**Background**

Packing lines for tiles, drinks and canned food often end with people stacking pallets by hand. Integrators want a four-axis palletizing robot arm, complete from its feet to the gripper, that takes groups of cartons from a conveyor and stacks them. We expect to build 300 a year.

**Goals**

- Rated payload of 130 kg, gripper included, at 2,800 mm from the waist axis to the flange axis.
- Lift groups of closed, flat-topped cartons, up to 600 × 500 mm and 80 kg. They must not drop if air or mains fails.
- Set loads down with their centres 1,200 to 2,200 mm from the waist axis and their tops 150 to 2,000 mm above the floor.
- Serve 300° of floor. Turn the load 270° either way.
- Joint speeds of at least 100°/s at the waist, 90°/s in the arm and 250°/s at the flange.
- Repeatability of ±0.5 mm.
- Works cost below 16,000 dollars, without the cabinet.

**Constraints**

- The gripper stays within 600 × 500 mm in plan, so that it can work beside a finished stack.
- Feet within a 900 mm square; complete machine below 1,500 kg.
- Tool face to ISO 9409-1-125-6-M10, for customers' own grippers.
- Supply from a separate cabinet: 380 V three-phase, 9 kW on average. Air at 6 bar through 8 mm tube.
- IP40, 0 to 45 °C.
- To be assessed to ISO 10218-1. The arm must hold when power fails, and a runaway of waist or arm must end inside the machine.
- We are a mid-sized machine builder with lathes, machining centres, a gantry mill, grinding, gear cutting, laser, press brake, welding and paint. Foundries for iron and light alloy, die casters, forges, extruders, moulders and heat treaters are within a day's drive.

## Design

**What the pallet asks of the arm**

The heaviest case is 130 kg at 2,800 mm. The height range settles the rest. If the cups hang about 420 mm below the wrist pivot, that pivot must travel from about 570 to 2,420 mm above the floor.

I choose links of 1,150 and 1,200 mm, with the shoulder 280 mm in front of the waist and the flange 200 mm in front of the wrist. Opened to 162° the links span 2,321 mm, so the reach is 280 + 2,321 + 200 = 2,801 mm.

With the base on the floor, the shoulder lies 560 mm up. A carton top at 2,000 mm height and 2,200 mm out then puts the wrist 1,720 mm forward and 1,863 mm up. That is 2,536 mm away and out of reach. So the arm stands on an 840 mm pedestal, which puts the shoulder at 1,400 mm.

**Keeping the load level**

A driven tilt joint at the wrist would level the tool. It would have to hold 130 × 9.81 × 0.2 = 255 N m, and it costs another motor, reducer, brake and drive. A pallet needs no tilt. Two passive parallelograms do the job: a rear rod from turret to rocker, and an upper rod from rocker to wrist. They cost castings and bearings, and they can't tip a load when a drive fails. The cost aim decides this.

The upper rod's lever on the wrist shrinks to 85 mm at the end of the range, so the payload loads it with 255 / 0.085 = 3.0 kN. Every rod eye runs on a pair of taper roller bearings, because play there would show at the flange.

**Where the elbow drive sits**

A motor at the shoulder could drive the elbow through another crank and rod, whose joints would add play. Put at the elbow, motor and reducer weigh 31 + 54 kg and load the shoulder with 85 × 9.81 × 1.14 = 950 N m. I accept that for a direct drive.

**Four axes, two motor sizes**

| Axis | Need at full reach | Drive gives |
|---|---|---|
| Waist | about 2,000 kg m² to 2.1 rad/s in 1 s: 4.2 kN m | 3.1 kN m rated, 7.75 peak |
| Shoulder | about 6.5 kN m of weight | 35 N m × 171 × 0.8 = 4.8 kN m rated, 12 peak |
| Elbow | about 2.1 kN m of weight | the same |
| Flange | 6 kg m² to 5.2 rad/s in 0.3 s: 105 N m | 290 N m rated, 860 peak |

The inertias and weight torques are estimates, to be tested.

The shoulder can't carry its load continuously. A larger drive would serve only one axis and draw more holding current. A nitrogen balancer pushing 18 kN on a 128 mm lever takes 2.3 kN m and leaves 4.2. The elbow could use a smaller drive, but one 5.5 kW motor serves three axes and one reducer serves two, which suits 300 sets a year and the cost aim.

All reducers are cycloidal, and their own bearings carry the joints. The waist's bears 20 kN m of tilt against an estimated 16. In an emergency stop the brake puts 72 × 171 / 0.8 = 15.4 kN m on an arm reducer. Eighteen M16 screws on a 164 mm circle hold 18 × 103 kN × 0.15 × 82 mm = 22.8 kN m by friction.

**A hollow waist**

A motor on the waist axis would be simplest, but 350° of turn would then drag the cables round the outside. The motor stands to one side and drives a hollow reducer through gears of 30 and 104 teeth, 149:1 in all. Eleven lines rise through a tube of 68 mm bore. With 1.2 m lying loose, 175° of turn twists them by 146° per metre.

**Iron near the base, aluminium farther out**

Base, turret, lower arm, rocker and rear rod are ductile iron. Upper arm, upper rod and wrist housing are A356-T6, because their weight acts on the longest levers. Welded boxes would need many fitted plates round the bearing seats, and 300 a year doesn't pay for die-casting tools of this size. Sand casting gives hollow links with the bosses in place. It asks for draft, cored openings and about 3 mm of stock on milled faces.

The lower arm is, near its middle, a box of about 218 × 155 mm with 11 mm walls. As a plain rectangle that has a section modulus of 460 cm³, so the drive's 12 kN m peak makes 26 MPa, and an emergency stop's 15.4 kN m makes 33. Rounded corners and slimmer places raise that, but stiffness still governs.

The pedestal is welded from 100 and 120 mm square tube and plate. Its four seats are milled after welding. Shafts, pins and spacers are turned from 42CrMo4 and ground; flat covers and hatches are laser-cut.

**Gripping from above only**

Side clamps need room outside the carton group, and the plan limit leaves none round a 600 × 500 mm load. Suction needs only the top. The gripper and tool flange weigh about 36 kg, which leaves 94 kg. At 7 m/s² sideways, with friction 0.5 and a margin of 2, that asks 2 × 94 × (9.81 + 14) = 4.5 kN. Thirty cups of 150 N on an 80 mm grid give just that, if all of them seal; the brief's 80 kg asks 3.8 kN. Friction and grip are to be tested on real cartons. Each cup has a check valve, and a non-return valve keeps the vacuum for a while if air or current fails.

**Ending a runaway**

At full speed and reach the waist carries ½ × 2,000 × 2.09² = 4.4 kJ. A 30 mm steel pin bends and takes most of it, the brake takes the rest, and the pin is then driven out and renewed. Polyurethane pads, together with the brakes, are to stop shoulder and elbow. But ISO 10218-1 has such stops tested without the brakes' help. Alone, the pin takes only 3.5 kJ, and the shoulder's front pad 1.8 of 3.2.

The linkage needs its own limit, because the upper rod nears its dead centre. Two pads on the rocker meet dogs on the upper arm. Two safety sensors tell the drives to slow the arm before it gets there.

**Lines and hoses**

From the turret, a conduit climbs the lower arm and loops round the elbow motor. The wrist's lines run inside the upper arm and cross the pivot in loose loops. A coiled hose and a coiled lead follow the flange. The harness comes in four plugged sets, each renewed by itself.

**Building and servicing it**

Foam strips are clipped to the pedestal's top plate, and its clamping holes are plugged. The base goes on the pedestal's two dowels, then the turret, shoulder drive and lower arm. The balancer is pinned uncharged while its outer ear is loose, so the pin lines up the bores; then the ear is tightened and the balancer charged. Upper arm, rocker, wrist and rods follow, and the gripper last, on four screws from above. Gauge pins zero shoulder and elbow. The encoder battery comes out on its own small cover.

**Check against the brief**

- Reach: met, 2,801 mm. Payload: to be tested; the shoulder needs an estimated 4.2 of 4.8 kN m.
- Load size: the cups span 474 × 394 mm, so a 600 × 500 mm group overhangs them by 63 and 53 mm on each side; to be tested with real cartons.
- Net load: about 94 kg, to be weighed. Holding on air or mains failure: missed. Cartons leak, so an air tank must keep the ejector sucking until the load is set down, and the cabinet needs a backup supply that lets the drives do so after a mains failure. Tests with real cartons give the tank's size.
- Stacking space: met. At its four corners the lower arm stands 65 to 169° from the rear horizontal (50 to 175 allowed) and the upper arm 180 to 289° (160 to 297). On its inner edge the arms close to 36° (22 allowed).
- Floor served and load turn: met, 350° and ±360°.
- Speeds: met at waist and flange, 120 and 300°/s. The arm's joints reach 105°/s, but the target is missed toward the ends of the upper arm's range: over the last 30° the drives hold it to a ramp that falls to 20°/s. The low inner corner of the stacking space, at 289°, lies only 8° from an end, so work there is slower. The top corners, at about 180°, lie in the other end's ramp. Will that do for the buyer? Faster work there leaves the brakes too little room.
- Repeatability: to be tested.
- Gripper plan: met, 506 × 420 mm with the silencer. Feet: met, 780 mm square.
- Mass: about 1,280 kg, to be weighed.
- Tool face: met. Recess, threads, the dowel's place and the 160 mm rim follow the standard. A plain rim would stand 1.5 mm in the way of the heads of the wrist's screws, so eight notches let screws and key pass. They leave 70% of the rim to centre a gripper on. Air connection: met.
- Supply: 380 V met. The motors are rated 18.5 kW together but don't work at full power at once; the 9 kW average is to be tested.
- IP40: met. Hatches and gasketed plates close the large openings. The smaller ones that lead to lines or drives would still let in a 1 mm wire, so each is closed too. The vents of lower arm and pedestal and the post's two access holes stay open, as no line or moving part lies behind them. Screens of 0.5 mm mesh sit in the upper arm's 7 mm drains, and plugs in the eight 9 mm holes of the pedestal's top plate. A soft collar below the harness clamp rubs on the end of the waist's cable tube. Foam strips, 9 mm high before they are squeezed, fill the 6 mm gap under the base. The harness's tray leaves a 2 mm gap all round in the top plate's hole, so a 3 mm steel cover closes that hole from below, on a gasket that twelve screws squeeze. Temperature: nitrile seals and grease suit it; to be tested.
- ISO 10218-1, holding and runaway: to be tested. The shoulder brake holds 72 × 171 = 12.3 kN m, against about 6.5 of weight without the balancer. Stopping waist and shoulder without brakes: missed. A stronger pin, with its seat and dog, and a longer front pad must be worked out, and the elbow's pads checked for the same case. Without its sensors the linkage's stop can't end a runaway at the drive's peak: missed there. Pads, dogs, rocker and rear rod, with the rod's pins, bearings and anchor, must be worked out anew for that torque and the arm's energy; longer pads may cost range.
- Cost: not costed; a priced parts list must show it before release. Passive levelling, shared drives and sand castings serve it.

Weak spots:

- The linkage's stop bears a slow run-on or a released brake, not the drive's peak, so it relies on the sensors.
- If the shoulder and elbow brakes alone stop a full load, it may slide on the cups. So the cabinet buffers its 24 V, and the drives stop the arm on its path. A failed drive still leaves the brakes alone, so the manual demands a cell fence that catches a thrown load.
- Some heavy pads on the lower arm lie far from the risers. The foundry sets chills there, and the first casting is to be sectioned at these pads.

Next, before release, as the model that follows has no air tank and only the weaker stops:

1. Work out the stops of waist, arm and linkage, air tank and backup supply.
2. Get the buyer's answer on speed.
3. Price the parts list.

design.py (build123d, millimetres) builds the pieces and their assembly, and ends with product, the parts list, where each made piece names the folder of its shop programs. Its other words: bodies: what moves as one, the first standing still; joins: how the copies of a body hold; joints: a tree, each at 0 in the pose drawn; loops: pins that close a linkage; couples: gears, screws, belts and cables; cables: drawn only; order: each copy with the way it comes from, and how far; show: about six seconds of the product at work; stands: false if it is held, hung or bolted down; mounted: what a wall, door or bench holds; yearly: how many are made in a year; spec: the ratings, loads, sizes and flows of such a product; drives: what moves each axis; tools: tool points with their payload; unit: two parts of one bought reducer or screw. Part 1 of 5:

FILE: design.py
"""ER130-4-2800: four-axis palletizing robot, 130 kg at 2800 mm, on its pedestal with a vacuum gripper."""

import functools
import math
from bisect import bisect
from itertools import accumulate
from typing import NamedTuple

from build123d import *


# The links are drawn in side view: x along the link, y across it, z from the arm's middle plane toward the near side.

COARSE = {3: 0.5, 4: 0.7, 5: 0.8, 6: 1, 8: 1.25, 10: 1.5, 12: 1.75, 16: 2, 20: 2.5}  # ISO 261 pitches
CLEAR = {3: 3.4, 4: 4.5, 5: 5.5, 6: 6.6, 8: 9, 10: 11, 12: 13.5, 16: 17.5, 20: 22}  # ISO 273, medium
HEAD = {3: (5.5, 2.5), 4: (7, 3), 5: (8.5, 4), 6: (10, 5), 8: (13, 6), 10: (16, 8), 12: (18, 10), 16: (24, 14), 20: (30, 17)}  # ISO 4762: head, key
STOCK = 3  # machining stock on castings
DRAFT = 2
SLIP = 0.04  # on the diameter, where a spigot slides into its bore
WIDE_SLIP = 0.1  # the same, in large milled seats
PRESS = 0.02  # interference of dowels and inner rings


class Holes(NamedTuple):
    """Like holes that start on a face, whose z points out of the metal."""
    face: Plane
    points: list
    d: float  # drilled or reamed size
    depth: float  # of the full diameter
    tap: float = 0
    pitch: float = 0
    thread: float = 0  # tapped length
    sink: tuple = ()  # counterbore: diameter, depth
    reamed: bool = False


class Bore(NamedTuple):
    """A milled round seat; with no depth, a faced pad."""
    face: Plane
    d: float
    depth: float = 0
    cored: float = 0  # the hole that is there already
    lead: float = 0  # lead-in chamfer
    stock: float = 0  # metal above the face
    boss: float = 0  # what stays standing in the middle


class Pocket(NamedTuple):
    """A milled rectangle with round corners."""
    face: Plane
    long: float
    wide: float
    corner: float
    depth: float = 0
    stock: float = 0


class Turned(NamedTuple):
    """Outside and bore as (diameter, z) from the lower end up; a third number is the radius that leads to the point."""
    outside: list
    inside: list = []
    chamfer: float = 0.5


class Reducer(NamedTuple):
    """Two-stage cycloidal reducer; z runs from the output face toward the motor."""
    name: str
    ratio: int
    carrier: float
    spigot: float
    flange: float
    length: float
    case: tuple
    rim: tuple  # the flange, from and to
    bore: float  # of the case, and the carrier's raceway inside it
    race: float
    input: float
    out: tuple  # bolt circle, count, thread
    fix: tuple
    dowel: float  # its distance from the axis
    ring: float  # O-ring in the output face, mean diameter
    cord: float
    grams: tuple  # case, bearing, seal, carrier, disc, crank, input gear


class Motor(NamedTuple):
    """AC servomotor; z runs from the mounting face toward the encoder."""
    name: str
    frame: float
    corner: float  # across the flange's corners
    plate: float
    body: float
    length: float
    spigot: float
    circle: float
    screw: int
    shaft: tuple  # diameter, length, end thread
    journal: float
    key: tuple  # DIN 6885 A: width, height, length, depth in the shaft
    kg: float
    power: int  # thread of its power socket


class Taper(NamedTuple):
    """Tapered roller bearing: the outer ring's back lies on z = 0, the inner ring's on z = width."""
    name: str
    bore: float
    outer: float
    width: float
    cone: float
    cup: float
    roller: float
    rollers: int
    angle: float
    grams: tuple


def polar(radius, angle):
    return radius * math.cos(math.radians(angle)), radius * math.sin(math.radians(angle))


def ring(circle, count, start=0.0, about=(0, 0)):
    return [tuple(Vector(about) + Vector(polar(circle / 2, start + 360 * k / count)))[:2] for k in range(count)]


def four(x, y, about=(0, 0)):
    return [(about[0] + i * x, about[1] + j * y) for i, j in ((1, 1), (-1, 1), (-1, -1), (1, -1))]


def rect(long, wide, corner, about=(0, 0)):
    return [(*p, corner) for p in four(long / 2 - corner, wide / 2 - corner, about)]


def top(z, at=(0, 0)):
    return Plane((*at, z), x_dir=(1, 0, 0), z_dir=(0, 0, 1))


def under(z, at=(0, 0)):
    return Plane((*at, z), x_dir=(1, 0, 0), z_dir=(0, 0, -1))


def near(t, at=(0, 0)):
    return Plane((at[0], -t, at[1]), x_dir=(1, 0, 0), z_dir=(0, -1, 0))


def far(t, at=(0, 0)):
    return Plane((at[0], -t, at[1]), x_dir=(1, 0, 0), z_dir=(0, 1, 0))


def behind(points):
    """The same places, seen from the other face."""
    return [(x, -y) for x, y in points]


def clear(face, points, size, depth, sink=()):
    return Holes(face, points, CLEAR[size], depth, sink=sink)


def tapped(face, points, size, thread, pitch=0.0, depth=0.0):
    pitch = pitch or COARSE[size]
    return Holes(face, points, round(size - pitch + 0.001, 1), depth or math.ceil(thread + 2.5 * pitch), size, pitch, thread)


def reamed(face, points, d, depth):
    return Holes(face, points, d, depth, reamed=True)


def steps(z, *lands):
    """A stepped outline from z: each land is (diameter, the z where it ends)."""
    starts = [z, *(end for _, end in lands)]
    return [p for (d, end), start in zip(lands, starts) for p in ((d, start), (d, end))]


# ---- Axes and links
PEDESTAL_H = 840
SHOULDER_X, SHOULDER_H = -280, 560  # from the waist axis, and above the base's underside
LOWER_L, UPPER_L = 1150, 1200
WRIST_X = -200  # flange axis, from the wrist pivot
REAR_LINK = polar(370, 29)  # rocker's rear arm, and the rod anchor from the shoulder
FRONT_LINK = (-300, 200)  # rocker's front arm, and the horn from the wrist pivot
LOWER_ANGLE, UPPER_ANGLE, TOOL_ANGLE = 57, 213.8, 38
WAIST_RANGE, LOWER_RANGE, INCLUDED_RANGE = 175, (50, 175), (162, 22)  # to each side; from the rear horizontal; between the arms
UPPER_RANGE = (160, 297)  # from the rear horizontal: the upper rod keeps a lever of 85 mm or more on the wrist
OVERRUN, ELBOW_OVERRUN = 1, 2.5  # the pads of shoulder and linkage, and those of the elbow, lie so far beyond the ranges
ZERO_PIN = 8  # a gauge pin passes two reamed holes with the lower arm upright, and with the arms square to each other

# ---- Bought drives and bearings
WAIST_RV = Reducer("hollow cycloidal reducer 440 x 112, 43:1, 3100 N m, 20 kN m tilting", 43, 340, 370, 440, 112, (10, 105), (50, 80), 354, 326, 112, (296, 12, 16), (400, 16, 12), 115, 150, 3,
                   (19000, 700, 25, 35000, 8800, 1700, 2000))
ARM_RV = Reducer("cycloidal reducer 325 x 130, 171:1, 4900 N m, 11 kN m tilting", 171, 236, 280, 325, 130, (12, 122), (45, 75), 240, 200, 52, (164, 18, 16), (302, 16, 12), 60, 90, 3,
                 (20800, 1050, 25, 18000, 4400, 1200, 800))
WRIST_RV = Reducer("cycloidal reducer 150 x 66, 57:1, 410 N m", 57, 96, 120, 150, 66, (6, 60), (22, 40), 104, 80, 28, (58, 6, 10), (135, 12, 6), 34, 38, 2, (2300, 160, 5, 1300, 350, 80, 130))
BIG_MOTOR = Motor("AC servo motor 180, 380 V 5.5 kW, 35 N m and 21 A at 1500 rpm, 88 N m and 52 A to 2000 rpm, 50 N m at 3000 rpm, 24 V brake 72 N m, absolute encoder",
                  180, 232, 16, 285, 340, 114.3, 200, 12, (35, 79, 10), 40, (10, 8, 50, 5), 31, 40)
SMALL_MOTOR = Motor("AC servo motor 110, 380 V 2 kW, 6.4 N m at 3000 rpm, 19 N m at most, 24 V brake 8 N m, absolute encoder", 110, 148, 10, 146, 178, 95, 130, 8, (19, 40, 6), 25, (6, 6, 25, 3.5), 6.8, 23)
MOTOR_PILOT = 4  # height of a motor's spigot
SOCKET_L, SIGNAL_SOCKET, PLUG_GRIP = 16, 17, 10
PLUGS = {12: (1, 42), 17: (1, 52), 23: (1, 52), 40: (1.5, 70)}  # M12, M17, M23 and M40 round connectors: pitch, length
MOTOR_CORD, KEY_FROM_END = 2, 6
ARM_MOTOR_Z, WRIST_MOTOR_Z = 165, 92  # motor's face from the reducer's output face
INPUT_WALL = 10  # end wall of an input gear
PILOT = 4  # depth of the recess that centres a carrier
DOWEL, DOWEL_L = 10, 24
BIG_DOWEL, BIG_DOWEL_L = 16, 40
SPRING_PIN, SPRING_PIN_L, SPRING_PIN_WALL = 10, 50, 2  # ISO 8752, 35 kN in single shear
GEAR_BEARING, GEAR_BALLS = (100, 125, 13), (6.25, 33)  # 61820, above the centre gear
INPUT_RACE = 96  # of the bearing under it, inside the waist reducer
ROD_BEARING = Taper("taper roller bearing 32006, 30 x 55 x 17", 30, 55, 17, 17, 13, 5.9, 19, 16, (56, 114))
ROCKER_BEARING = Taper("taper roller bearing 30212, 60 x 110 x 23.75", 60, 110, 23.75, 22, 19, 11.8, 19, 15, (290, 590))
WRIST_BEARING = Taper("taper roller bearing 30210, 50 x 90 x 21.75", 50, 90, 21.75, 20, 17, 9.4, 20, 16, (178, 362))
TUBE_SEAL, ROD_SEAL, ROCKER_SEAL, WRIST_SEAL = (80, 100, 10), (40, 55, 7), (80, 110, 10), (70, 90, 10)  # DIN 3760 A
PLUG_THREAD, SMALL_PLUG = (12, 1.5, 10), (8, 1, 8)  # DIN 906 grease plugs, which seal in their threads: size, pitch, length
BONDED_SEAL = (8.7, 13, 1)  # under the screws that pass inside the shoulder's O-ring


def out_points(rv):
    return ring(*rv.out[:2], 180 / rv.out[1])


def fix_points(rv):
    return ring(*rv.fix[:2], 180 / rv.fix[1])


def dowel_point(rv):
    return [(-rv.dowel, 0)]  # over one of the carrier's pillars, which backs it in the press


def dowel_slot(face, depth=DOWEL_L / 2 + 1):
    """The pilot centres the joint and the dowel only clocks it."""
    return Pocket(face, DOWEL + 1, DOWEL + SLIP, 4.5, depth)  # it points at the pilot


def motor_points(motor):
    return ring(motor.circle, 4, 45)


def carrier_threads(rv):
    return tapped(under(0), out_points(rv), rv.out[2], 1.75 * rv.out[2], depth=1.75 * rv.out[2])


def bearing_spacer(bearing, outer, shoulder, bore, end):
    """It takes the screws' force between two inner rings; its middle land centres it in the housing's bore until the shaft is in.
    A pair of bearings measures up to 0.7 more than the nominal length drawn here, so each spacer is turned over length and ground to suit its own pair."""
    length = shoulder + 2 * (bearing.width - bearing.cone)
    return Turned(steps(0, (outer, end), (bore - 0.6, length - end), (outer, length)), steps(0, (bearing.bore + 0.2, length)), 0.3)


def shaft_thread(motor):
    return tapped(under(-motor.shaft[1]), [(0, 0)], motor.shaft[2], 2.8 * motor.shaft[2])


CASE_THREADS = tapped(top(ARM_RV.case[1]), ring(260, 8), 8, 19, depth=19)
CASE_PINS = ring(ARM_RV.fix[0], 2)

# ---- Pedestal
PEDESTAL_W, LEG, LEG_WALL, LEG_CORNER = 700, 120, 8, 12
RAIL, RAIL_WALL, RAIL_CORNER, RAIL_Z = 100, 6, 9, 320
FOOT, FOOT_T, TOP_HOLE = 200, 20, 420  # the hole gives access to the waist's screws
TOP_BLANK, TOP_T = 25, 23  # the top plate's four seats are milled level after welding
GUSSET_W, GUSSET_H, GUSSET_T, GUSSET_NIB = 38, 90, 10, 10
GUSSET = [(1, 1, 1), (GUSSET_W - 1, 1, 1), (GUSSET_W - 3, GUSSET_NIB, 3), (GUSSET_NIB - 3, GUSSET_H - 3, 3), (1, GUSSET_H - 1, 1)]
LEG_AT, LEG_L, RAIL_L = (PEDESTAL_W - LEG) / 2, PEDESTAL_H - FOOT_T - TOP_T, PEDESTAL_W - 2 * LEG
FOOT_HOLES = clear(top(FOOT_T), [*four(73, 73), (0, 0)], 20, FOOT_T)  # four M20 anchors, and the leg's vent
RAIL_VENT = Holes(under(-RAIL / 2), [(0, 0)], 5, RAIL_WALL)
BASE_BOLTS = four(290, 210) + four(210, 290)
TOP_THREADS = tapped(top(TOP_BLANK), BASE_BOLTS, 20, TOP_BLANK)
BASE_DOWELS = four(250, 250)[1::2]  # they put the robot back in its place
TOP_SEATS = [Pocket(top(TOP_T, p), 204, 204, 12, stock=TOP_BLANK - TOP_T) for p in four(256, 256)]
TOP_CLAMPS = clear(top(TOP_BLANK), four(120, 215) + four(215, 120), 8, TOP_BLANK)  # for the machine's table; then they are plugged
HOLE_PLUG = (12, 1.5, 8)  # diameter and height of its head, and its length in the hole
PEDESTAL_COVER, PEDESTAL_COVER_T, PEDESTAL_COVER_BOLTS = [(0, 0, 228)], 3, ring(438, 12, 15)  # it closes the top plate's hole from below, and passes between the legs
PEDESTAL_COVER_THREADS = tapped(under(0), PEDESTAL_COVER_BOLTS, 5, 14)
PEDESTAL_COVER_HOLES = clear(top(PEDESTAL_COVER_T), PEDESTAL_COVER_BOLTS, 5, PEDESTAL_COVER_T)
TOP_DOWEL_HOLES = reamed(top(TOP_T), BASE_DOWELS, BIG_DOWEL - PRESS, TOP_T)

# ---- Base, from its underside
BASE_W, BASE_CORNER, BASE_T, RELIEF, RELIEF_W = 660, 40, 36, 8, 320
FOAM_W, FOAM_Y = 16, 272  # foam strips, 9 high before they are squeezed, close the gap under the base between its pads
CONE_R, NECK_R, NECK_Z, BASE_H, BASE_WALL = 292, 205, 135, 195, 15  # the neck ends under the reducer's flange screws
SKIRT_WALL = 24
DECK_Z, WAIST_Z = 125, 160  # underside of the deck, and the carrier's seat on it
TUNNEL_X, TUNNEL_W, TUNNEL_H, TUNNEL_END = 290, 300, BASE_H, 24
WINDOW = rect(224, 84, 15, (0, 79))  # cable way into the box
BOX_W, BOX_Z, BOX_WALL, BOX_FLANGE, BOX_RIM, BOX_LEAN, BOX_X = 330, (10, 216), 8, 12, 24, 12.5, 392
# The stop pin is the waist's crash part, renewed after a hit. The drive's peak, 25 kN on it, leaves it elastic. At 90 kN it bends over its seat, which then bears 240 MPa:
# 45 degrees of that take 3.5 kJ of the 4.3 of a runaway at full speed and reach, and the brake, on for the last 23 of those 50 mm, takes the rest.
STOP_Z, STOP_X, STOP_PIN_D, STOP_PIN_H = 210, 308, 30, 105
STOP_SEAT_L, STOP_FLOOR, STOP_LEVER, STOP_PRESS, STOP_GRIP = 65, 8, 50, 0.05, 20  # the dog's lower edge strikes a lever's length above the seat
STOP_BOSS, STOP_BOSS_Z, STOP_BOSS_GAP = [(245, -50, 12), (STOP_X, 0, 38), (245, 50, 12)], STOP_Z - STOP_SEAT_L - STOP_FLOOR, 3  # it stands in a notch of the box
TRAY_R, TRAY_T, TRAY_BOLT_R, TRAY_RIBS, TRAY_RIB_W = 208, 5, 196, (80, 180, 280), 26  # the tray carries the harness's loose turn; it just passes the top plate's hole
TRAY_BOLTS = [polar(TRAY_BOLT_R, a) for a in TRAY_RIBS]
FOAM_CLIP_L, FOAM_CLIPS = 8, [(x, FOAM_Y + FOAM_W / 2) for x in (-100, 100)]  # the strips' push-in clips
CLIP_HOLES = Holes(top(TOP_BLANK), [*four(*FOAM_CLIPS[1]), *four(*FOAM_CLIPS[1][::-1])], 6, 12)  # blind, in the pedestal's top plate
TRAY_CLAMP, TRAY_CLAMP_AXIS, TRAY_CLAMP_BOLTS, TRAY_CLAMP_AT = (86, 30, 55), 28, [(-36, 0), (36, 0)], (145, 60)  # the harness's fixed end: radius, bearing
ZERO_BLOCK, ZERO_AT, ZERO_TICK = (72, 36, 41), (240, -122), 1  # the tick finds the motor's turn, 10 mm here, and the encoder the place within it
TUBE_D, TUBE_BORE, TUBE_FLANGE, TUBE_L = 80, 68, (110, 8), 237  # cable tube through the waist
TUBE_RING, TUBE_CORD, TUBE_RING_Z = 78, 3, 18  # its O-ring in the deck
TUBE_GROOVE = (TUBE_D - 1.6 * TUBE_CORD, TUBE_RING_Z - 2, TUBE_RING_Z + 2)
TUBE_LINER, LINER_BORE = (82, 10, 20), 63  # bell mouth: its lip's diameter and height, and its length in the tube
SUMP_Z = WAIST_Z - 3  # a recess under the reducer leads its grease to the drain
TUBE_BOLTS = ring(96, 4, 45)
BASE_CLAMPS = tapped(top(BASE_T), four(120, 312), 10, BASE_T - RELIEF)  # for the machine's table
BASE_EYES = tapped(top(BASE_T), four(283, 283), 20, BASE_T)._replace(sink=(42, 2))  # for DIN 580 M20 lifting eyes, 860 kg each on a slanting sling
BASE_DOWEL_HOLE = reamed(under(0), behind(BASE_DOWELS[:1]), BIG_DOWEL, BIG_DOWEL_L / 2 + 1)
BASE_DOWEL_SLOT = Pocket(Plane(BASE_DOWELS[1], x_dir=BASE_DOWELS[1], z_dir=(0, 0, -1)), BIG_DOWEL + 4, BIG_DOWEL + SLIP, 7, BASE_DOWEL_HOLE.depth)  # it points at the hole, and takes up the error in the dowels' distance
BASE_HOLES = clear(top(BASE_T), BASE_BOLTS, 20, BASE_T, (36, 2))
BASE_PADS = [Pocket(under(0, p), 200, 200, 12, stock=STOCK) for p in four(250, 250)]
DECK_FACE = Bore(under(DECK_Z), 330, cored=TUBE_D - 2 * STOCK, stock=STOCK)
WAIST_PILOT = Bore(top(WAIST_Z + PILOT), WAIST_RV.carrier + WIDE_SLIP, PILOT, TUBE_D - 2 * STOCK, 1)
WAIST_SUMP = Bore(top(WAIST_Z), 142, WAIST_Z - SUMP_Z, TUBE_D - 2 * STOCK)
TUBE_BORE_SEAT = Bore(top(SUMP_Z), TUBE_D, SUMP_Z - DECK_Z + 1, TUBE_D - 2 * STOCK, 1)
TUBE_MOUTH = Bore(DECK_FACE.face, TUBE_D, 1.5, lead=1.5)  # the O-ring's lead-in
WAIST_DRAIN = tapped(DECK_FACE.face, [(-65, 0)], PLUG_THREAD[0], 16, PLUG_THREAD[1], SUMP_Z - DECK_Z + 1)
STOP_SEAT = Bore(top(STOP_Z, (STOP_X, 0)), STOP_PIN_D, STOP_SEAT_L, lead=1)
STOP_KNOCK_OUT = Holes(STOP_SEAT.face.offset(-STOP_SEAT_L), [(0, 0)], 12, STOP_FLOOR)  # a bent pin is driven out from below
DECK_HOLES = clear(under(DECK_Z), out_points(WAIST_RV), 16, WAIST_Z - DECK_Z)
DECK_DOWEL = dowel_slot(top(WAIST_Z, *dowel_point(WAIST_RV)))
TUBE_THREADS = tapped(under(DECK_Z), TUBE_BOLTS, 6, 15)
TRAY_THREADS = tapped(under(RELIEF), behind(TRAY_BOLTS), 8, 17)
TRAY_HOLES = clear(under(0), behind(TRAY_BOLTS), 8, TRAY_T)
TRAY_CLAMP_THREADS = tapped(Plane((*polar(*TRAY_CLAMP_AT), TRAY_T), x_dir=polar(1, TRAY_CLAMP_AT[1]), z_dir=(0, 0, 1)), TRAY_CLAMP_BOLTS, 6, TRAY_T)
ZERO_BOLTS = [(-20, 0), (20, 0)]
ZERO_THREADS = tapped(top(TUNNEL_H, ZERO_AT), ZERO_BOLTS, 8, 16)
BOX_BOLTS = four(131, 52, (0, 102))
BOX_THREADS = tapped(Plane.YZ.offset(TUNNEL_X), BOX_BOLTS, 8, TUNNEL_END)
EARTH_AT, EARTH_BOSS = [(-131, 86), (-131, 118)], (14, 3)  # a terminal for each earth wire, on a boss that is faced and left bare
BASE_EARTH = tapped(BOX_THREADS.face, EARTH_AT, 5, 13)
STOP_PIN = Turned(steps(-STOP_SEAT_L, (STOP_PIN_D - SLIP, -STOP_GRIP), (STOP_PIN_D + STOP_PRESS, STOP_PIN_H)), chamfer=1)
ZERO_HOLES = clear(top(ZERO_BLOCK[2]), ZERO_BOLTS, 8, ZERO_BLOCK[2], (15, 10))
CABLE_TUBE = Turned(steps(-TUBE_FLANGE[1], (TUBE_FLANGE[0], 0), (TUBE_D - SLIP, TUBE_L)), steps(-TUBE_FLANGE[1], (TUBE_BORE, TUBE_L)), 1.5)
TUBE_HOLES = clear(under(-TUBE_FLANGE[1]), TUBE_BOLTS, 6, TUBE_FLANGE[1])

# ---- Connector box and what its plate carries
BOX_FACE = Plane((BOX_X, 0, sum(BOX_Z) / 2), x_dir=(0, 1, 0), z_dir=(polar(1, BOX_LEAN)[0], 0, polar(1, BOX_LEAN)[1]))
PANEL, PANEL_T, PANEL_WINDOW = rect(318, 198, 14), 5, rect(BOX_W - 2 * BOX_RIM, 160, 8)
GASKET_T, GASKET_GAP = 2, 1.6  # free and squeezed
PANEL_BOLTS = [(x, y) for x in (-135, 0, 135) for y in (-89, 89)]
GROMMET_Z = 56
HARNESS = {  # each line: its diameter, its place across the box's window, and its place in the waist's tube
    "waist power": (15, -90, (2, -20)), "shoulder power": (15, -70, (-15, -13)), "elbow power": (15, -50, (17, -9)), "wrist power": (12, -31, (0, -2)),
    "shoulder signal": (8, 32, (-20, 5)), "elbow signal": (8, 45, (18, 8)), "waist signal": (8, 58, (-10, 12)), "wrist signal": (8, 71, (4, 12)),
    "valves": (5, 82, (-12, 22)), "sensor": (5, 91, (-2, 23)), "air": (8, 102, (11, 21))}
HARNESS_TURN = [(148, 105), (150, 150), (150, 195), (150, 235), (152, 275)]  # its loose turn on the tray: radius, bearing
HARNESS_CURL = 66  # the radius on which it then turns in, and up the tube
HARNESS_Z = RELIEF + 24  # the bundle's middle, as it lies there
BOX_HOLES = clear(Plane.YZ.offset(TUNNEL_X + BOX_FLANGE), BOX_BOLTS, 8, BOX_FLANGE)
BOX_EARTH = clear(BOX_HOLES.face.offset(EARTH_BOSS[1] + 1), EARTH_AT, 5, BOX_FLANGE + EARTH_BOSS[1] + 1, (EARTH_BOSS[0] + 2, 1))
PANEL_THREADS = tapped(BOX_FACE, PANEL_BOLTS, 5, 12)
PANEL_HOLES = clear(top(PANEL_T), PANEL_BOLTS, 5, PANEL_T)
INLET_AT, INLET_L, INLET_W, INLET_H = [(-68, -52), (68, -52)], (140, 113), 43, 24  # bulkhead housings of size 24 B for power and 16 B for signals, so that the hoods can't be swapped
INLET_CUTS, INLET_BOLTS = [(long - 31, 35) for long in INLET_L], [four(long / 2 - 5, 16) for long in INLET_L]
INLET_THREADS = tapped(top(PANEL_T), [(x + u, y + v) for (x, y), bolts in zip(INLET_AT, INLET_BOLTS) for u, v in bolts], 4, PANEL_T)
BUTTON_THREADS = tapped(top(PANEL_T), [(x, -8) for x in (-110, -80, -50, -20)], 16, PANEL_T, 1)
AIR_THREAD = tapped(top(PANEL_T), [(110, -6)], 16, PANEL_T, 1)
BOARD, BOARD_CORNER, BOARD_T, BOARD_AT, BOARD_BOLTS, STANDOFF_H = (120, 62), 3, 1.6, (-73, 42), four(55, 26), 12
STANDOFF_HOLES = Holes(top(PANEL_T, BOARD_AT), BOARD_BOLTS, 4.2, PANEL_T)
BOARD_HOLES = Holes(top(BOARD_T), BOARD_BOLTS, 3.2, BOARD_T)
BOARD_COLUMNS, BOARD_SUPPLY, BOARD_BATTERY, BOARD_ROW = (-27, -9, 9, 27), -45, 45, 17  # its sockets: buttons and battery in one row, brakes and encoders in the other
BATTERY, BATTERY_AT, BATTERY_BOLTS = (60, 36, 20), (75, 45), [(-37, 0), (37, 0)]
BATTERY_COVER, BATTERY_WINDOW, BATTERY_COVER_BOLTS = rect(118, 54, 6), (90, 42, 5), [(-52, 0), (52, 0)]  # the pack comes out on the back of this cover
BATTERY_THREADS = tapped(top(PANEL_T), BATTERY_BOLTS, 4, PANEL_T)
BATTERY_COVER_HOLES = clear(top(PANEL_T), BATTERY_COVER_BOLTS, 4, PANEL_T)
BATTERY_COVER_THREADS = tapped(top(PANEL_T, BATTERY_AT), BATTERY_COVER_BOLTS, 4, PANEL_T)
PANEL_CUTS = [*(rect(*cut, 2, at) for cut, at in zip(INLET_CUTS, INLET_AT)), rect(*BATTERY_WINDOW, BATTERY_AT)]
EARTH_THREAD = tapped(top(PANEL_T), [(-130, -20)], 5, PANEL_T)
LUG_PALM, LUG_TUBE, LUG_END = (8.5, 1.7), (4.8, 7), 15.75  # ring terminal for 4 mm2 and M5: width and thickness, diameter and length, and the tube's mouth from the stud
EARTH_WASHER, SPRING_WASHER = (5.3, 10, 1), (5.1, 9.2, 1.2)  # ISO 7089 and DIN 127 B, M5

# ---- Turret, from its underside
TURRET_Z = WAIST_Z + WAIST_RV.rim[1]
PIVOT = (SHOULDER_X, SHOULDER_H - TURRET_Z)
ANCHOR = (PIVOT[0] + REAR_LINK[0], PIVOT[1] + REAR_LINK[1])
DISC_R, NOSE_X, NOSE_R, DISC_STEP, DECK_H = 220, -105, 180, 35, (85, 120)
GEAR_MODULE, GEAR_TEETH, PINION_TEETH, BACKLASH = 2, 104, 30, 0.1
GEAR_CENTRES, MOTOR_BEARING = GEAR_MODULE * (GEAR_TEETH + PINION_TEETH) / 2, 80
MOTOR_AT, MOTOR_PAD_Z = polar(GEAR_CENTRES, MOTOR_BEARING), 130
DECK = [(175, -220, 40), (0, 0, DISC_R + 6), (93, 202, 30), (-60, 202, 30), (NOSE_X, 0, NOSE_R + 6), (-70, -220, 40)]
STOP_DOG_W, STOP_DOG_HOLLOW = 17, STOP_PIN_D / 2 + 1  # the dog's flanks cup the pin, and meet it 0.6 degrees beyond the range
STOP_DOG = [(-270, 40, 8), (1 - STOP_X, STOP_DOG_W / 2 + STOP_DOG_HOLLOW, -STOP_DOG_HOLLOW), (-8 - STOP_X, 0, STOP_DOG_W / 2),
            (1 - STOP_X, -STOP_DOG_W / 2 - STOP_DOG_HOLLOW, -STOP_DOG_HOLLOW), (-270, -40, 8)]
STOP_DOG_Z = (STOP_Z + STOP_LEVER - TURRET_Z, 65)
NOSE_POCKET = [(*polar(230, 156), 14), (-236, 0, 20), (*polar(230, 204), 14), (0, 0, -215)]
BARREL_R, BARREL_T, BARREL_ROOM = 190, (-75, 8), 168
CHEEK, CHEEK_T = [(-272, 125, 36), (-135, 125, 34), (*PIVOT, BARREL_R - 6)], (-70, 4)  # it carries the barrel over its whole depth
SHOULDER_T, ELBOW_T = 20, 110  # output faces of the two arm reducers
BALANCER_T, BALANCER_EYE, BALANCER_AT, BALANCER_LUG = 185, 40, (222, 210), (20, 132)
SIDE_CHEEK, SIDE_CHEEK_T = [(-72, 116, 28), (185, 114, 26), (*BALANCER_AT, 48), (112, 285, 36), (-72, 150, 28)], (231, 261)
TOWER, TOWER_T = [(58, 116, 28), (185, 114, 26), (*BALANCER_AT, 48), (470, 497, -330), (*ANCHOR, 45)], (95, 135)
POST, POST_WALL, POST_CORNER, POST_L, POST_X, POST_Z, POST_T = 50, 4, 6, 660, 108, 233, 302
POST_BOLTS = (22, 62)
HARNESS_AT, HARNESS_HOLE, TURRET_HOLDER_AT = (68, 150), 46, (-32, 150)
# The shoulder's pads take 108 kN at half their height. A runaway at full speed and reach brings 2.4 kJ, and gravity 0.8 more: the front pad takes 1.8 kJ in 37 mm and the brake,
# on after 50 ms, the rest, with 19 kN m on the dog. Leaning back the arm brings 1.3 kJ, and stops in 20 mm of the rear pad. The arm is free for 7 degrees behind its range and 13 before it
BUFFER_SIZES, BUFFER_STUD, BUFFER_R, BUFFER_T = {-1: (70, 40), 1: (70, 80)}, (10, 20), 195, 44
HUB_STOP_SPAN, HUB_STOP_R, HUB_STOP_CORNER = (-45, 58), 216, 12
BUFFER_SIDES = {side: end + edge + side * OVERRUN for side, end, edge in zip((-1, 1), LOWER_RANGE, HUB_STOP_SPAN)}
BUFFER_SEATS = {side: HUB_STOP_CORNER + pad[1] for side, pad in BUFFER_SIZES.items()}
BUFFER_LUGS = {side: [(163, BUFFER_SEATS[side] + 3, 3), (222, BUFFER_SEATS[side] + 3, 3), *foot]  # both stand on the deck
               for side, foot in ((-1, [(165, 205, 3), (115, 205, 3)]), (1, [(170, 165, 3), (112, 165, 3)]))}
BUFFER_LUG_T = (-18, BUFFER_T + 33)
TOWER_FLAT = 29  # from the anchor: the tower's head leaves room for the arm on its rear pad
SHOULDER_ZERO = (179, 54)  # radius, and bearing from the lower arm
CLAMP_Z, CLAMP_T, CLAMP_WINDOW, CLAMP_BOLTS = DECK_H[1] + 10, 5, [(-5, 0, 33), (5, 0, 33)], [(-70, 0), (70, 0)]  # it grips the harness above the cable tube, in an oval that can't turn
CLAMP = [(*CLAMP_BOLTS[0], 10), (-5, 0, 39), (5, 0, 39), (*CLAMP_BOLTS[1], 10), (5, 0, 39), (-5, 0, 39)]
CLAMP_LIP = 4
CLAMP_COLLAR = 78  # the grommet's soft collar, 6 thick before it is squeezed, closes the cable tube and rubs on its end
REAR_ROD_T, UPPER_ROD_T = 235, 150  # middle planes of the rods
EYE_R, EYE_W, EYE_GAP, EYE_SHOULDER, STEM_R = 44, 56, 3, (46, 6), 28
PIN_SEAT, PIN_CORE = 25, 24
CONDUIT_D = 42.5  # NW36
HOLDER, HOLDER_H, HOLDER_BOLTS = (72, 72, 8), 33, [(0, 28), (0, -28)]
FITTING, FITTING_H, FITTING_L, FITTING_BOLTS = (76, 6), 58, 50, four(31, 31)  # the flanged socket and the angled plug at each end of the conduit
FITTING_THREAD, FITTING_INSERT, FITTING_NUT = (60, 2, 20), (44, 20), (68, 28)  # size, pitch and end; diameter and depth; diameter and end
TURRET_HOLDER_T = SIDE_CHEEK_T[1] + FITTING_H - HOLDER_H
CAP_D, CAP_T, CAP_BOLTS = 68, 5, ring(46, 3, 90)
BALANCER_PIN_D, BALANCER_PIN_L = 25, 138


def pin_seat(face):
    """Face, bore and thread of a boss that carries a rod pin."""
    return (Bore(face, 2 * EYE_R + 8, cored=PIN_CORE - 4, stock=STOCK), Bore(face, ROD_BEARING.bore, PIN_SEAT, lead=1), tapped(face.offset(-PIN_SEAT), [(0, 0)], 12, 24))


TURRET_FACE = Pocket(under(0, (-60, 0)), 570, 440, 120, stock=STOCK)
CREST = Bore(top(PIVOT[1] + BARREL_R - 3, (PIVOT[0], 30)), 54, stock=38)  # where a cast-on foot is milled off
WAIST_SEAT = Bore(under(0), WAIST_RV.spigot + WIDE_SLIP, 27, WAIST_RV.spigot - 2 * STOCK, 1.5)
WAIST_THREADS = tapped(under(0), fix_points(WAIST_RV), 12, 23)
MOTOR_FACE = Pocket(top(MOTOR_PAD_Z, MOTOR_AT), BIG_MOTOR.frame + 6, BIG_MOTOR.frame + 6, 12, stock=STOCK)
MOTOR_SEAT = Bore(MOTOR_FACE.face, BIG_MOTOR.spigot + SLIP, 8, 108, 1)
MOTOR_THREADS = tapped(MOTOR_FACE.face, motor_points(BIG_MOTOR), 12, 22)
GEAR_ROOM_H, TUBE_WAY = DECK_H[0] + 2, 86
GEAR_SEAT = Bore(under(GEAR_ROOM_H), GEAR_BEARING[1], GEAR_BEARING[2], TUBE_WAY, 1)
GEAR_RELIEF = Bore(GEAR_SEAT.face.offset(-GEAR_SEAT.depth), GEAR_BEARING[1] - 7, 2, TUBE_WAY)  # the shoulder touches the outer ring only
SEAL_SEAT = Bore(GEAR_RELIEF.face.offset(-GEAR_RELIEF.depth), TUBE_SEAL[1], TUBE_SEAL[2], TUBE_WAY, 1)  # the grease presses the seal on its shoulder
SHOULDER_FACE = Bore(far(SHOULDER_T - ARM_RV.rim[0], PIVOT), ARM_RV.flange + 5, cored=ARM_RV.spigot - 2 * STOCK, stock=STOCK)
SHOULDER_SEAT = Bore(SHOULDER_FACE.face, ARM_RV.spigot + WIDE_SLIP, 34, SHOULDER_FACE.cored, 1.5)
SHOULDER_THREADS = tapped(SHOULDER_FACE.face, fix_points(ARM_RV), 12, 33)
ANCHOR_SEAT = pin_seat(near(REAR_ROD_T - EYE_W / 2 - EYE_GAP, ANCHOR))
BUFFER_FRAMES = {side: Pos(*PIVOT) * Rot(0, 0, angle) for side, angle in BUFFER_SIDES.items()}
BUFFER_THREADS = [tapped(Plane(Location(Plane.XZ) * frame * Pos(BUFFER_R, side * BUFFER_SEATS[side], BUFFER_T) * Rot(90 * side, 0, 0)), [(0, 0)], BUFFER_STUD[0], BUFFER_STUD[1] + 2) for side, frame in BUFFER_FRAMES.items()]
BARREL_CLAMPS = tapped(near(BARREL_T[1], PIVOT), [polar(178, a) for a in (45, 190)], 10, 20, depth=BARREL_T[1] - BARREL_T[0])  # for the machine's table
BARREL_ZERO = reamed(near(BARREL_T[1], PIVOT), [polar(SHOULDER_ZERO[0], 90 + SHOULDER_ZERO[1])], ZERO_PIN, BARREL_T[1] - BARREL_T[0])
CLAMP_THREADS = tapped(top(DECK_H[1]), CLAMP_BOLTS, 6, 13)
CLAMP_HOLES = clear(top(CLAMP_T), CLAMP_BOLTS, 6, CLAMP_T)
ZERO_MARK = Holes(Plane.YZ.offset(math.sqrt((DISC_R - 5) ** 2 - ZERO_AT[1] ** 2) + 1), [(ZERO_AT[1], 6)], 3, 5)  # in line with the zero block's tick
TOWER_HOLES = tapped(near(TOWER_T[1]), [(70, 420), (100, 370)], 10, TOWER_T[1] - TOWER_T[0])  # for the machine's table
DECK_CLAMPS = tapped(top(DECK_H[1]), [(-92, -214), (102, -217), (138, -207), (190, -170), NOSE_POCKET[0][:2], NOSE_POCKET[2][:2]], 10, DECK_H[1] - DECK_H[0])  # for the machine's table
TURRET_PIN_HOLE = reamed(near(SIDE_CHEEK_T[1]), [BALANCER_AT], BALANCER_PIN_D, BALANCER_PIN_L + 1)
TURRET_CAP_THREADS = tapped(near(SIDE_CHEEK_T[1], BALANCER_AT), CAP_BOLTS, 6, 13)
POST_THREADS = tapped(near(POST_T, (POST_X, POST_Z)), [(0, z) for z in POST_BOLTS], 10, 24)
FITTING_THREADS = tapped(near(SIDE_CHEEK_T[1], HARNESS_AT), FITTING_BOLTS, 5, 13)
TURRET_HOLDER_THREADS = tapped(near(TURRET_HOLDER_T, TURRET_HOLDER_AT), HOLDER_BOLTS, 8, 16)
WAIST_PLUGS = tapped(top(DECK_H[1]), [(-70, -105), (130, -20)], PLUG_THREAD[0], 16, PLUG_THREAD[1], DECK_H[1] - DECK_H[0])
POST_HOLES = clear(near(POST_WALL - POST / 2), [(0, z) for z in POST_BOLTS], 10, POST_WALL)
POST_ACCESS = Holes(near(POST / 2), POST_HOLES.points, 18, POST_WALL)
CAP_HOLES = clear(top(CAP_T), CAP_BOLTS, 6, CAP_T)
KEEPER_HOLE = clear(top(CAP_T), [(0, 0)], 8, CAP_T)  # its screw holds the pin
BALANCER_PIN = Turned(steps(0, (BALANCER_PIN_D - SLIP, BALANCER_PIN_L)), chamfer=1.5)
KEEPER_THREAD = tapped(top(BALANCER_PIN_L), [(0, 0)], 8, 16)
BALANCER_D, BALANCER_ROD, BALANCER_BORE, BALANCER_BARREL, BALANCER_ROOM, BALANCER_ROD_L = 80, 45, 60, (42, 470), (110, 352), 330
BALANCER_COLLAR, BALANCER_VALVE = (88, 274, 286), (16, 14, 215)  # diameter, from and to; spanner, height and place

# ---- Waist gears and shoulder adapter
SLEEVE_BORE, SLEEVE_FLANGE, SLEEVE_SPIGOT, GEAR_Z, GEAR_W = 84, 138, 92, 130, 22
GEAR_BOLTS = ring(122, 6)
GEAR_HUB_H = TURRET_Z + GEAR_ROOM_H - WAIST_Z - GEAR_Z
SLEEVE_THREADS = tapped(top(GEAR_Z), GEAR_BOLTS, 8, 16, depth=16)
CENTRE_GEAR = Turned(steps(0, (GEAR_MODULE * (GEAR_TEETH + 2), GEAR_W), (GEAR_BEARING[0] + 6, GEAR_HUB_H), (GEAR_BEARING[0] + PRESS, GEAR_HUB_H + GEAR_BEARING[2])),
                     steps(0, (SLEEVE_SPIGOT, 12), (SLEEVE_BORE, GEAR_HUB_H + GEAR_BEARING[2])))
GEAR_HOLES = clear(top(GEAR_W), GEAR_BOLTS, 8, GEAR_W)
PINION_L, PINION_W, PINION_HUB = 78, 26, 52
PINION = Turned(steps(0, (GEAR_MODULE * (PINION_TEETH + 2), PINION_W), (PINION_HUB, PINION_L)), steps(0, (BIG_MOTOR.shaft[0], PINION_L)))
SHAFT_WASHER_T = 8
SHAFT_WASHER = Turned(steps(0, (46, SHAFT_WASHER_T)), [(CLEAR[10], 0), (CLEAR[10], SHAFT_WASHER_T - 5.7), (22.4, SHAFT_WASHER_T)])  # for an ISO 10642 head
ADAPTER_H, ADAPTER_FLANGE = ARM_MOTOR_Z - ARM_RV.case[1], 24
ADAPTER = Turned(steps(-14, (296, ADAPTER_FLANGE), (240, ADAPTER_H)), steps(-14, (ARM_RV.spigot + SLIP, 0), (240, 11), (BIG_MOTOR.spigot + SLIP, ADAPTER_H)), 1)
ADAPTER_HOLES = clear(top(ADAPTER_FLANGE), CASE_THREADS.points, 8, ADAPTER_FLANGE)
ADAPTER_THREADS = tapped(top(ADAPTER_H), motor_points(BIG_MOTOR), 12, 22)
ADAPTER_PLUGS = tapped(top(ADAPTER_H), [(0, 105), (0, -105)], PLUG_THREAD[0], 16, PLUG_THREAD[1], ADAPTER_H - 11)

# ---- Lower arm: rows are x, rear, front, far, near, fullness, widest line
LOWER_MID = 150
LOWER = [(40, -118, 128, 42, 122, 3, 90), (110, -116, 152, 44, 128, 3, 92), (165, -100, 164, 52, 150, 3, 108), (225, -82, 166, 66, 204, 3, 138),
         (285, -68, 166, 78, 224, 3, LOWER_MID), (360, -59, 166, 84, 232, 3, LOWER_MID), (500, -53, 165, 85, 240, 3, LOWER_MID), (700, -48, 156, 85, 240, 3, LOWER_MID),
         (850, -50, 146, 88, 238, 3, LOWER_MID), (950, -70, 136, 98, 232, 3, LOWER_MID), (1040, -98, 122, 112, 226, 3, LOWER_MID), (1130, -108, 108, 114, 222, 3, LOWER_MID)]
LOWER_ROOM = [(60, -100, 110, 60, 106, 3, 84), (120, -100, 138, 60, 112, 3, 88), (175, -84, 151, 66, 138, 3, 106), (235, -66, 154, 81, 184, 3, 136),
              (290, -55, 154, 90, 193, 3, 146), (360, -47, 155, 95, 208, 3, LOWER_MID), (500, -42, 154, 96, 228, 3, LOWER_MID), (700, -37, 145, 96, 229, 3, LOWER_MID),
              (850, -39, 135, 99, 226, 3, LOWER_MID), (940, -55, 124, 112, 219, 3, 156), (1020, -76, 108, 140, 206, 3, 170), (1100, -78, 84, 152, 198, 3, 175)]
HUB_R, HUB_T, HUB_MID, HEAD_R, HEAD_T = 155, 130, 90, 135, 230
FLOOR, OPENING, HUB_ROOM, HEAD_ROOM, RIM_T = 32, 192, 138, 107, 20  # the pots that take the carrier screws
ROD_WAY, ROD_WAY_W, ROD_WAY_SIDE = (139, 25), 46, 50  # a groove in the head clears the upper rod until its pad is squeezed to half: radius, and how far off the axis; width; bearing
HEAD_ROOM_AT = tuple(Vector(LOWER_L, 0) - polar(5, ROD_WAY_SIDE))[:2]
PILLAR_D, LUG_R, LUG_BOSS_R, LUG_T = 44, 46, 29, BALANCER_T - BALANCER_EYE / 2 - 0.2
HUB_STOP = [(*polar(r, a), HUB_STOP_CORNER) for r, span in ((HUB_STOP_R, HUB_STOP_SPAN), (130, HUB_STOP_SPAN[::-1])) for a in span]  # meets the buffers
ELBOW_BUFFER, ELBOW_STOP_R, ELBOW_STOP_T, ELBOW_STOP_W = (50, 40), 195, 67, 64  # the elbow's two pads, on a boss under the head: 6 MPa under the loaded arm
ELBOW_STOP, ELBOW_STOP_END = rect(ELBOW_BUFFER[0] + 4, ELBOW_STOP_W, 4, (LOWER_L - ELBOW_STOP_R, 0)), ELBOW_STOP_T - ELBOW_BUFFER[0] / 2 + 1
ELBOW_ZERO_R = 180
EAR_AT, EAR_PAD_R, EAR_SEAT_T, EAR_T = (285, 45), 62, 229, (232, 256)
EAR, EAR_WINDOW = [(80, -5, 75), (*EAR_AT, 74), (*BALANCER_LUG, 50)], [(45, 20, 8), (62, -28, 8), (98, 2, 8)]
EAR_BOLTS, EAR_PINS = ring(92, 4, 45), ring(92, 2)
CONDUIT_Y, HOLDER_X, HOLDER_PAD_T = 50, (185, 526, 870), 242
COVER_D, COVER_SEAT, COVER_H = 204, 3, 14
HUB_FACE = Bore(under(SHOULDER_T - PILOT), 2 * HUB_R + 10, stock=STOCK)
HUB_PILOT = Bore(HUB_FACE.face, ARM_RV.carrier + WIDE_SLIP, PILOT, lead=1)
HEAD_PILOT = Bore(under(ELBOW_T - PILOT, (LOWER_L, 0)), ARM_RV.carrier + WIDE_SLIP, PILOT, lead=1)
HUB_HOLES = clear(top(SHOULDER_T + FLOOR + STOCK), out_points(ARM_RV), 16, FLOOR + STOCK, (26, STOCK))
HEAD_HOLES = clear(top(ELBOW_T + FLOOR + STOCK, (LOWER_L, 0)), out_points(ARM_RV), 16, FLOOR + STOCK, (26, STOCK))
HUB_DOWEL = dowel_slot(under(SHOULDER_T, *dowel_point(ARM_RV)))
HEAD_DOWEL = dowel_slot(under(ELBOW_T, (LOWER_L - ARM_RV.dowel, 0)))
HUB_ZERO = reamed(under(SHOULDER_T - 2), behind([polar(*SHOULDER_ZERO)]), ZERO_PIN, 12)
HEAD_ZERO = reamed(under(ELBOW_STOP_END), [(LOWER_L - ELBOW_ZERO_R, 0)], ZERO_PIN, 12)
# Each arm reducer is filled on its motor's side and drains on its output side: from a sump inside the carrier's O-ring, out between two screws, to a plug in the rim
DRAIN_D, DRAIN_R, DRAIN_T, DRAIN_SUMP, DRAIN_STEP = 7, 35, 16, (80, 3), 100
DRAIN_PLACES = [((0, 0), SHOULDER_T, HUB_R - 1, 120), ((LOWER_L, 0), ELBOW_T, HEAD_R + 1.5, -80)]  # axis, output face, rim, bearing
ARM_SUMPS = [Bore(under(t, at), *DRAIN_SUMP) for at, t, _, _ in DRAIN_PLACES]
DRAIN_PORTS = [Holes(under(t + DRAIN_SUMP[1], at), behind([polar(DRAIN_R, a)]), DRAIN_D, DRAIN_T) for at, t, _, a in DRAIN_PLACES]
ARM_DRAINS = [tapped(Plane(Vector(*at, t + DRAIN_T) + polar(rim, a), z_dir=polar(1, a)), [(0, 0)], PLUG_THREAD[0], 16, PLUG_THREAD[1], rim - DRAIN_STEP) for at, t, rim, a in DRAIN_PLACES]
DRAIN_WAYS = [Holes(f.face.offset(-f.depth), [(0, 0)], DRAIN_D, DRAIN_STEP - DRAIN_R + 2) for f in ARM_DRAINS]
ELBOW_BUFFER_THREADS = [tapped(face(side * ELBOW_STOP_W / 2, (LOWER_L - ELBOW_STOP_R, ELBOW_STOP_T)), [(0, 0)], BUFFER_STUD[0], BUFFER_STUD[1] + 2) for face, side in ((near, 1), (far, -1))]
COVER_RECESS = Bore(top(HUB_T), COVER_D, COVER_SEAT)
COVER_THREAD = tapped(top(HUB_T - COVER_SEAT), [(0, 0)], 10, 20)
LUG_FACE = Bore(top(LUG_T, BALANCER_LUG), 2 * LUG_BOSS_R + 6, stock=STOCK)
LUG_HOLE = reamed(LUG_FACE.face, [(0, 0)], BALANCER_PIN_D, round(BALANCER_PIN_L + 1 - EAR_T[1] + LUG_T, 1))
EAR_FACE = Bore(top(EAR_SEAT_T, EAR_AT), 2 * EAR_PAD_R + 8, stock=STOCK)
EAR_THREADS = tapped(EAR_FACE.face, EAR_BOLTS, 16, 24, depth=48)
EAR_PIN_SEATS = Holes(EAR_FACE.face, EAR_PINS, SPRING_PIN, EAR_THREADS.depth)
HEAD_FACE = Bore(top(HEAD_T, (LOWER_L, 0)), 2 * HEAD_R + 10, cored=OPENING, stock=STOCK)

LID_SEAT = Bore(HEAD_FACE.face, OPENING + 2 * STOCK, 7, OPENING, 1)
LID_BOLTS = ring(240, 8, 22.5)
LID_THREADS = tapped(HEAD_FACE.face, LID_BOLTS, 10, 19)
ARM_HOLDER_THREADS = tapped(top(HOLDER_PAD_T), [(x + u, CONDUIT_Y + v) for x in HOLDER_X[1:] for u, v in HOLDER_BOLTS], 8, 20, depth=160)  # through both walls, as vents
EAR_PAD = Bore(under(EAR_SEAT_T, EAR_AT), 2 * EAR_PAD_R + 6, stock=STOCK - 0.5)
EAR_BOSS = Bore(under(LUG_T + BALANCER_EYE + 0.4, BALANCER_LUG), 2 * LUG_BOSS_R + 6, stock=STOCK)
EAR_HOLES = clear(top(EAR_T[1], EAR_AT), EAR_BOLTS, 16, EAR_T[1] - EAR_SEAT_T, (26, 16))
EAR_SPRING_PINS = Holes(top(EAR_T[1], EAR_AT), EAR_PINS, SPRING_PIN, EAR_T[1] - EAR_SEAT_T)
EAR_PIN_HOLE = reamed(EAR_BOSS.face, [(0, 0)], BALANCER_PIN_D, 52)
EAR_CAP_THREADS = tapped(top(EAR_T[1], BALANCER_LUG), CAP_BOLTS, 6, 13)
EAR_HOLDER_THREADS = tapped(top(EAR_T[1], (HOLDER_X[0], CONDUIT_Y)), HOLDER_BOLTS, 8, EAR_T[1] - EAR_T[0])
HUB_COVER = Turned([(COVER_D - 0.2, 0), (COVER_D - 0.2, 5), (36, COVER_H, 600)], [(CLEAR[10], 0), (CLEAR[10], COVER_H - 5.7), (22.4, COVER_H)])

# ---- Rocker and its shaft
LID_T, SHAFT_SPIGOT, LID_BOSS, SHAFT_SUNK = 18, 36, (110, 12), 10  # the shaft's collar is sunk in the lid, so that its threads end short of the journal
LID = Turned(steps(-LID_BOSS[1], (LID_BOSS[0], -5), (LID_SEAT.d - WIDE_SLIP, 0), (2 * HEAD_R - 4, LID_T)), steps(-LID_BOSS[1], (SHAFT_SPIGOT, LID_T - SHAFT_SUNK), (ROCKER_SEAL[0] + 1, LID_T)), 1)
LID_HOLES = clear(top(LID_T), LID_BOLTS, 10, LID_T)
SHAFT_BOLTS = ring(58, 6)
LID_SHAFT_HOLES = clear(under(-LID_BOSS[1]), SHAFT_BOLTS, 10, LID_BOSS[1] + LID_T - SHAFT_SUNK)
ROCKER_HUB_R, ROCKER_HUB_T, ROCKER_T, ROCKER_MID, ROCKER_BOSS_R = 86, (254, 334), (272, 312), 292, 43
ROCKER_SEAT, ROCKER_SHOULDER = 35.75, 96
ROCKER = [(0, 0, 96), (190, -40, -80), (*REAR_LINK, 38), (20, 560, -430), (*FRONT_LINK, 38), (-180, -20, -80)]
ROCKER_STACK = (ROCKER_HUB_T[0] + ROCKER_SEAT - ROCKER_BEARING.width, ROCKER_HUB_T[1] - ROCKER_SEAT + ROCKER_BEARING.width)  # backs of the inner rings
ROCKER_SPACER = bearing_spacer(ROCKER_BEARING, 72, ROCKER_HUB_T[1] - ROCKER_HUB_T[0] - 2 * ROCKER_SEAT, ROCKER_SHOULDER, 3.5)
SHAFT_T = HEAD_T + LID_T
ROCKER_SHAFT = Turned(steps(-SHAFT_SUNK - 12, (SHAFT_SPIGOT - SLIP, -SHAFT_SUNK), (ROCKER_SEAL[0], ROCKER_STACK[0] - SHAFT_T), (ROCKER_BEARING.bore + PRESS, ROCKER_STACK[1] - SHAFT_T - 1)), chamfer=1)
SHAFT_THREADS = tapped(under(-SHAFT_SUNK), SHAFT_BOLTS, 10, 18)
WASHER_T, WASHER_BOLTS = 10, ring(32, 3)
ROCKER_END_THREADS = tapped(top(ROCKER_SHAFT.outside[-1][1]), WASHER_BOLTS, 8, 17)
END_WASHER = Turned(steps(0, (76, WASHER_T)), chamfer=1)
WASHER_HOLES = clear(top(WASHER_T), WASHER_BOLTS, 8, WASHER_T)
ROCKER_CAP_H, ROCKER_CAP_BOLTS = 12, ring(130, 6)  # this cap and the rods' are set on flange sealant, over bearings packed with grease
ROCKER_CAP = Turned(steps(-4, (ROCKER_BEARING.outer - WIDE_SLIP, 0), (148, ROCKER_CAP_H)), steps(-4, (98, 8)), 1)
ROCKER_CAP_HOLES = clear(top(ROCKER_CAP_H), ROCKER_CAP_BOLTS, 6, ROCKER_CAP_H, (11, 6))
ROCKER_FACES = [Bore(f, 2 * ROCKER_HUB_R + 8, cored=ROCKER_SHOULDER - 2 * STOCK, stock=STOCK) for f in (under(ROCKER_HUB_T[0]), top(ROCKER_HUB_T[1]))]
ROCKER_SEATS = [Bore(f.face, ROCKER_BEARING.outer, ROCKER_SEAT, f.cored, 1) for f in ROCKER_FACES]
ROCKER_WAIST = Bore(under(ROCKER_HUB_T[0] + ROCKER_SEAT), ROCKER_SHOULDER, 10, ROCKER_SHOULDER - 2 * STOCK)
ROCKER_CAP_THREADS = tapped(top(ROCKER_HUB_T[1]), ROCKER_CAP_BOLTS, 6, 13)
REAR_SEAT = pin_seat(under(REAR_ROD_T + EYE_W / 2 + EYE_GAP, REAR_LINK))
FRONT_SEAT = pin_seat(under(UPPER_ROD_T + EYE_W / 2 + EYE_GAP, FRONT_LINK))
ROCKER_HOLDER = Plane((-215, 150, ROCKER_T[1]), x_dir=polar(1, 130), z_dir=(0, 0, 1))
ROCKER_HOLDER_THREADS = tapped(ROCKER_HOLDER, HOLDER_BOLTS, 8, 16)
ROCKER_CLAMPS = tapped(top(ROCKER_T[1]), [(150, 95), (235, 140), (-265, 152)], 8, ROCKER_T[1] - ROCKER_T[0])  # for the machine's table
# The linkage's stop. A finger on the rocker, which stays level, carries two pads that meet dogs on the upper arm, so that the upper rod takes no part of the blow. At half their height
# they take 43 kN, 12 kN m and 430 J, and leave the rod 8 degrees from its dead centre and clear of the head. A released brake brings 3.7 kN m, and a run-on at 20 degrees a second 90 J
FINGER_R, FINGER_ANGLE, FINGER, FINGER_END, FINGER_DRAFT, FINGER_PAD_T = 272, 133, (52, 48), 54, 1.5, 80
FINGER_FRAME, FINGER_RIB_T = Rot(0, 0, FINGER_ANGLE), (252, 302)
FINGER_RIB = [(*polar(FINGER_R, FINGER_ANGLE), 48), (*polar(225, 144), 30), (*polar(170, 137), 32)]
FINGER_WEB, FINGER_WEB_T = [(0, 0, 70), (*polar(185, 139), 37)], 260.5  # it leads the finger's twist to the hub, and passes the lid's screws
FINGER_SEAT = FINGER[1] / 2 + (FINGER_PAD_T - FINGER_END) * math.tan(math.radians(FINGER_DRAFT))
FINGER_THREADS = [tapped(Plane(FINGER_FRAME * Pos(FINGER_R, side * FINGER_SEAT, FINGER_PAD_T) * Rot(-side * (90 + FINGER_DRAFT), 0, 0)), [(0, 0)], BUFFER_STUD[0], BUFFER_STUD[1] + 2, depth=FINGER_SEAT + 1)
                  for side in (1, -1)]

# ---- Rods and their pins
ROD_T, ROD_WEB, ROD_FLANGE, ROD_RIB, ROD_BAYS = 40, 16, 11, 22, 4
REAR_ROD_W, REAR_ROD_BOW, UPPER_ROD_W = 68, 100, 58
EYE_SEAT = (EYE_W - EYE_SHOULDER[1]) / 2
EYE_BOLTS = ring(71, 4, 45)
COLLAR_L = EYE_GAP + EYE_SEAT - ROD_BEARING.width
PIN_GRIP = EYE_GAP + EYE_W - EYE_SEAT + ROD_BEARING.width
ROD_PIN = Turned(steps(3 - PIN_SEAT, (ROD_BEARING.bore - SLIP, COLLAR_L), (ROD_BEARING.bore, PIN_GRIP), (38, PIN_GRIP + 5)), steps(3 - PIN_SEAT, (CLEAR[12], PIN_GRIP - 7), (20, PIN_GRIP + 5)))
COLLAR = Turned(steps(0, (52, EYE_GAP - 0.5), (ROD_SEAL[0], COLLAR_L)), steps(0, (ROD_BEARING.bore + SLIP, COLLAR_L)))  # its foot spreads the screw's force on the casting
ROD_SPACER = bearing_spacer(ROD_BEARING, 36, EYE_SHOULDER[1], EYE_SHOULDER[0], 1.5)
ROD_CAP_T = 5
ROD_CAP = Turned(steps(-2, (ROD_BEARING.outer - SLIP, 0), (2 * EYE_R - 4, ROD_CAP_T)))
ROD_CAP_HOLES = clear(top(ROD_CAP_T), EYE_BOLTS, 5, ROD_CAP_T)


def eye_seats(length, side):
    """One side of a rod's two eyes: the face, then the bearing's seat."""
    faces = [(top if side > 0 else under)(side * EYE_W / 2, (x, 0)) for x in (0, length)]
    cored = EYE_SHOULDER[0] - 2 * STOCK
    return [b for f in faces for b in (Bore(f, 2 * EYE_R + 8, cored=cored, stock=STOCK), Bore(f, ROD_BEARING.outer, EYE_SEAT, cored, 1))]


def eye_waists(length):
    return [Bore(top(EYE_SHOULDER[1] / 2, (x, 0)), EYE_SHOULDER[0], EYE_SHOULDER[1] + 1, EYE_SHOULDER[0] - 2 * STOCK) for x in (0, length)]


def eye_threads(length):
    """The cap lies on the near side at x = 0, and on the far side at the rocker."""
    return [tapped(f, EYE_BOLTS, 5, 12) for f in (top(EYE_W / 2), under(-EYE_W / 2, (length, 0)))]


def rod_point(length, bow, share):
    """A point of the rod's centre line, which bows toward -y."""
    if not bow:
        return share * length, 0
    radius = (length ** 2 / 4 + bow ** 2) / (2 * bow)
    x, y = polar(radius, -90 + (2 * share - 1) * math.degrees(math.asin(length / 2 / radius)))
    return length / 2 + x, radius - bow + y


def rib_holes(length, bow):
    return Holes(top(ROD_T / 2), [rod_point(length, bow, k / ROD_BAYS) for k in range(1, ROD_BAYS)], 8, ROD_T)


# ---- Upper arm: rows are x, top, bottom, far, near, fullness, widest line
UPPER = [(60, -138, 136, -48, 30, 4, 0), (170, -136, 122, -50, 31, 4, 0), (300, -129, 94, -58, 56, 4, 0), (450, -122, 70, -59, 59, 4, 0), (600, -112, 55, -58, 58, 4, 0),
         (800, -92, 40, -55, 55, 4, 0), (1000, -67, 39, -52, 52, 4, 0), (1100, -57, 47, -52, 52, 4, 0), (1190, -54, 56, -52, 52, 4, 0)]
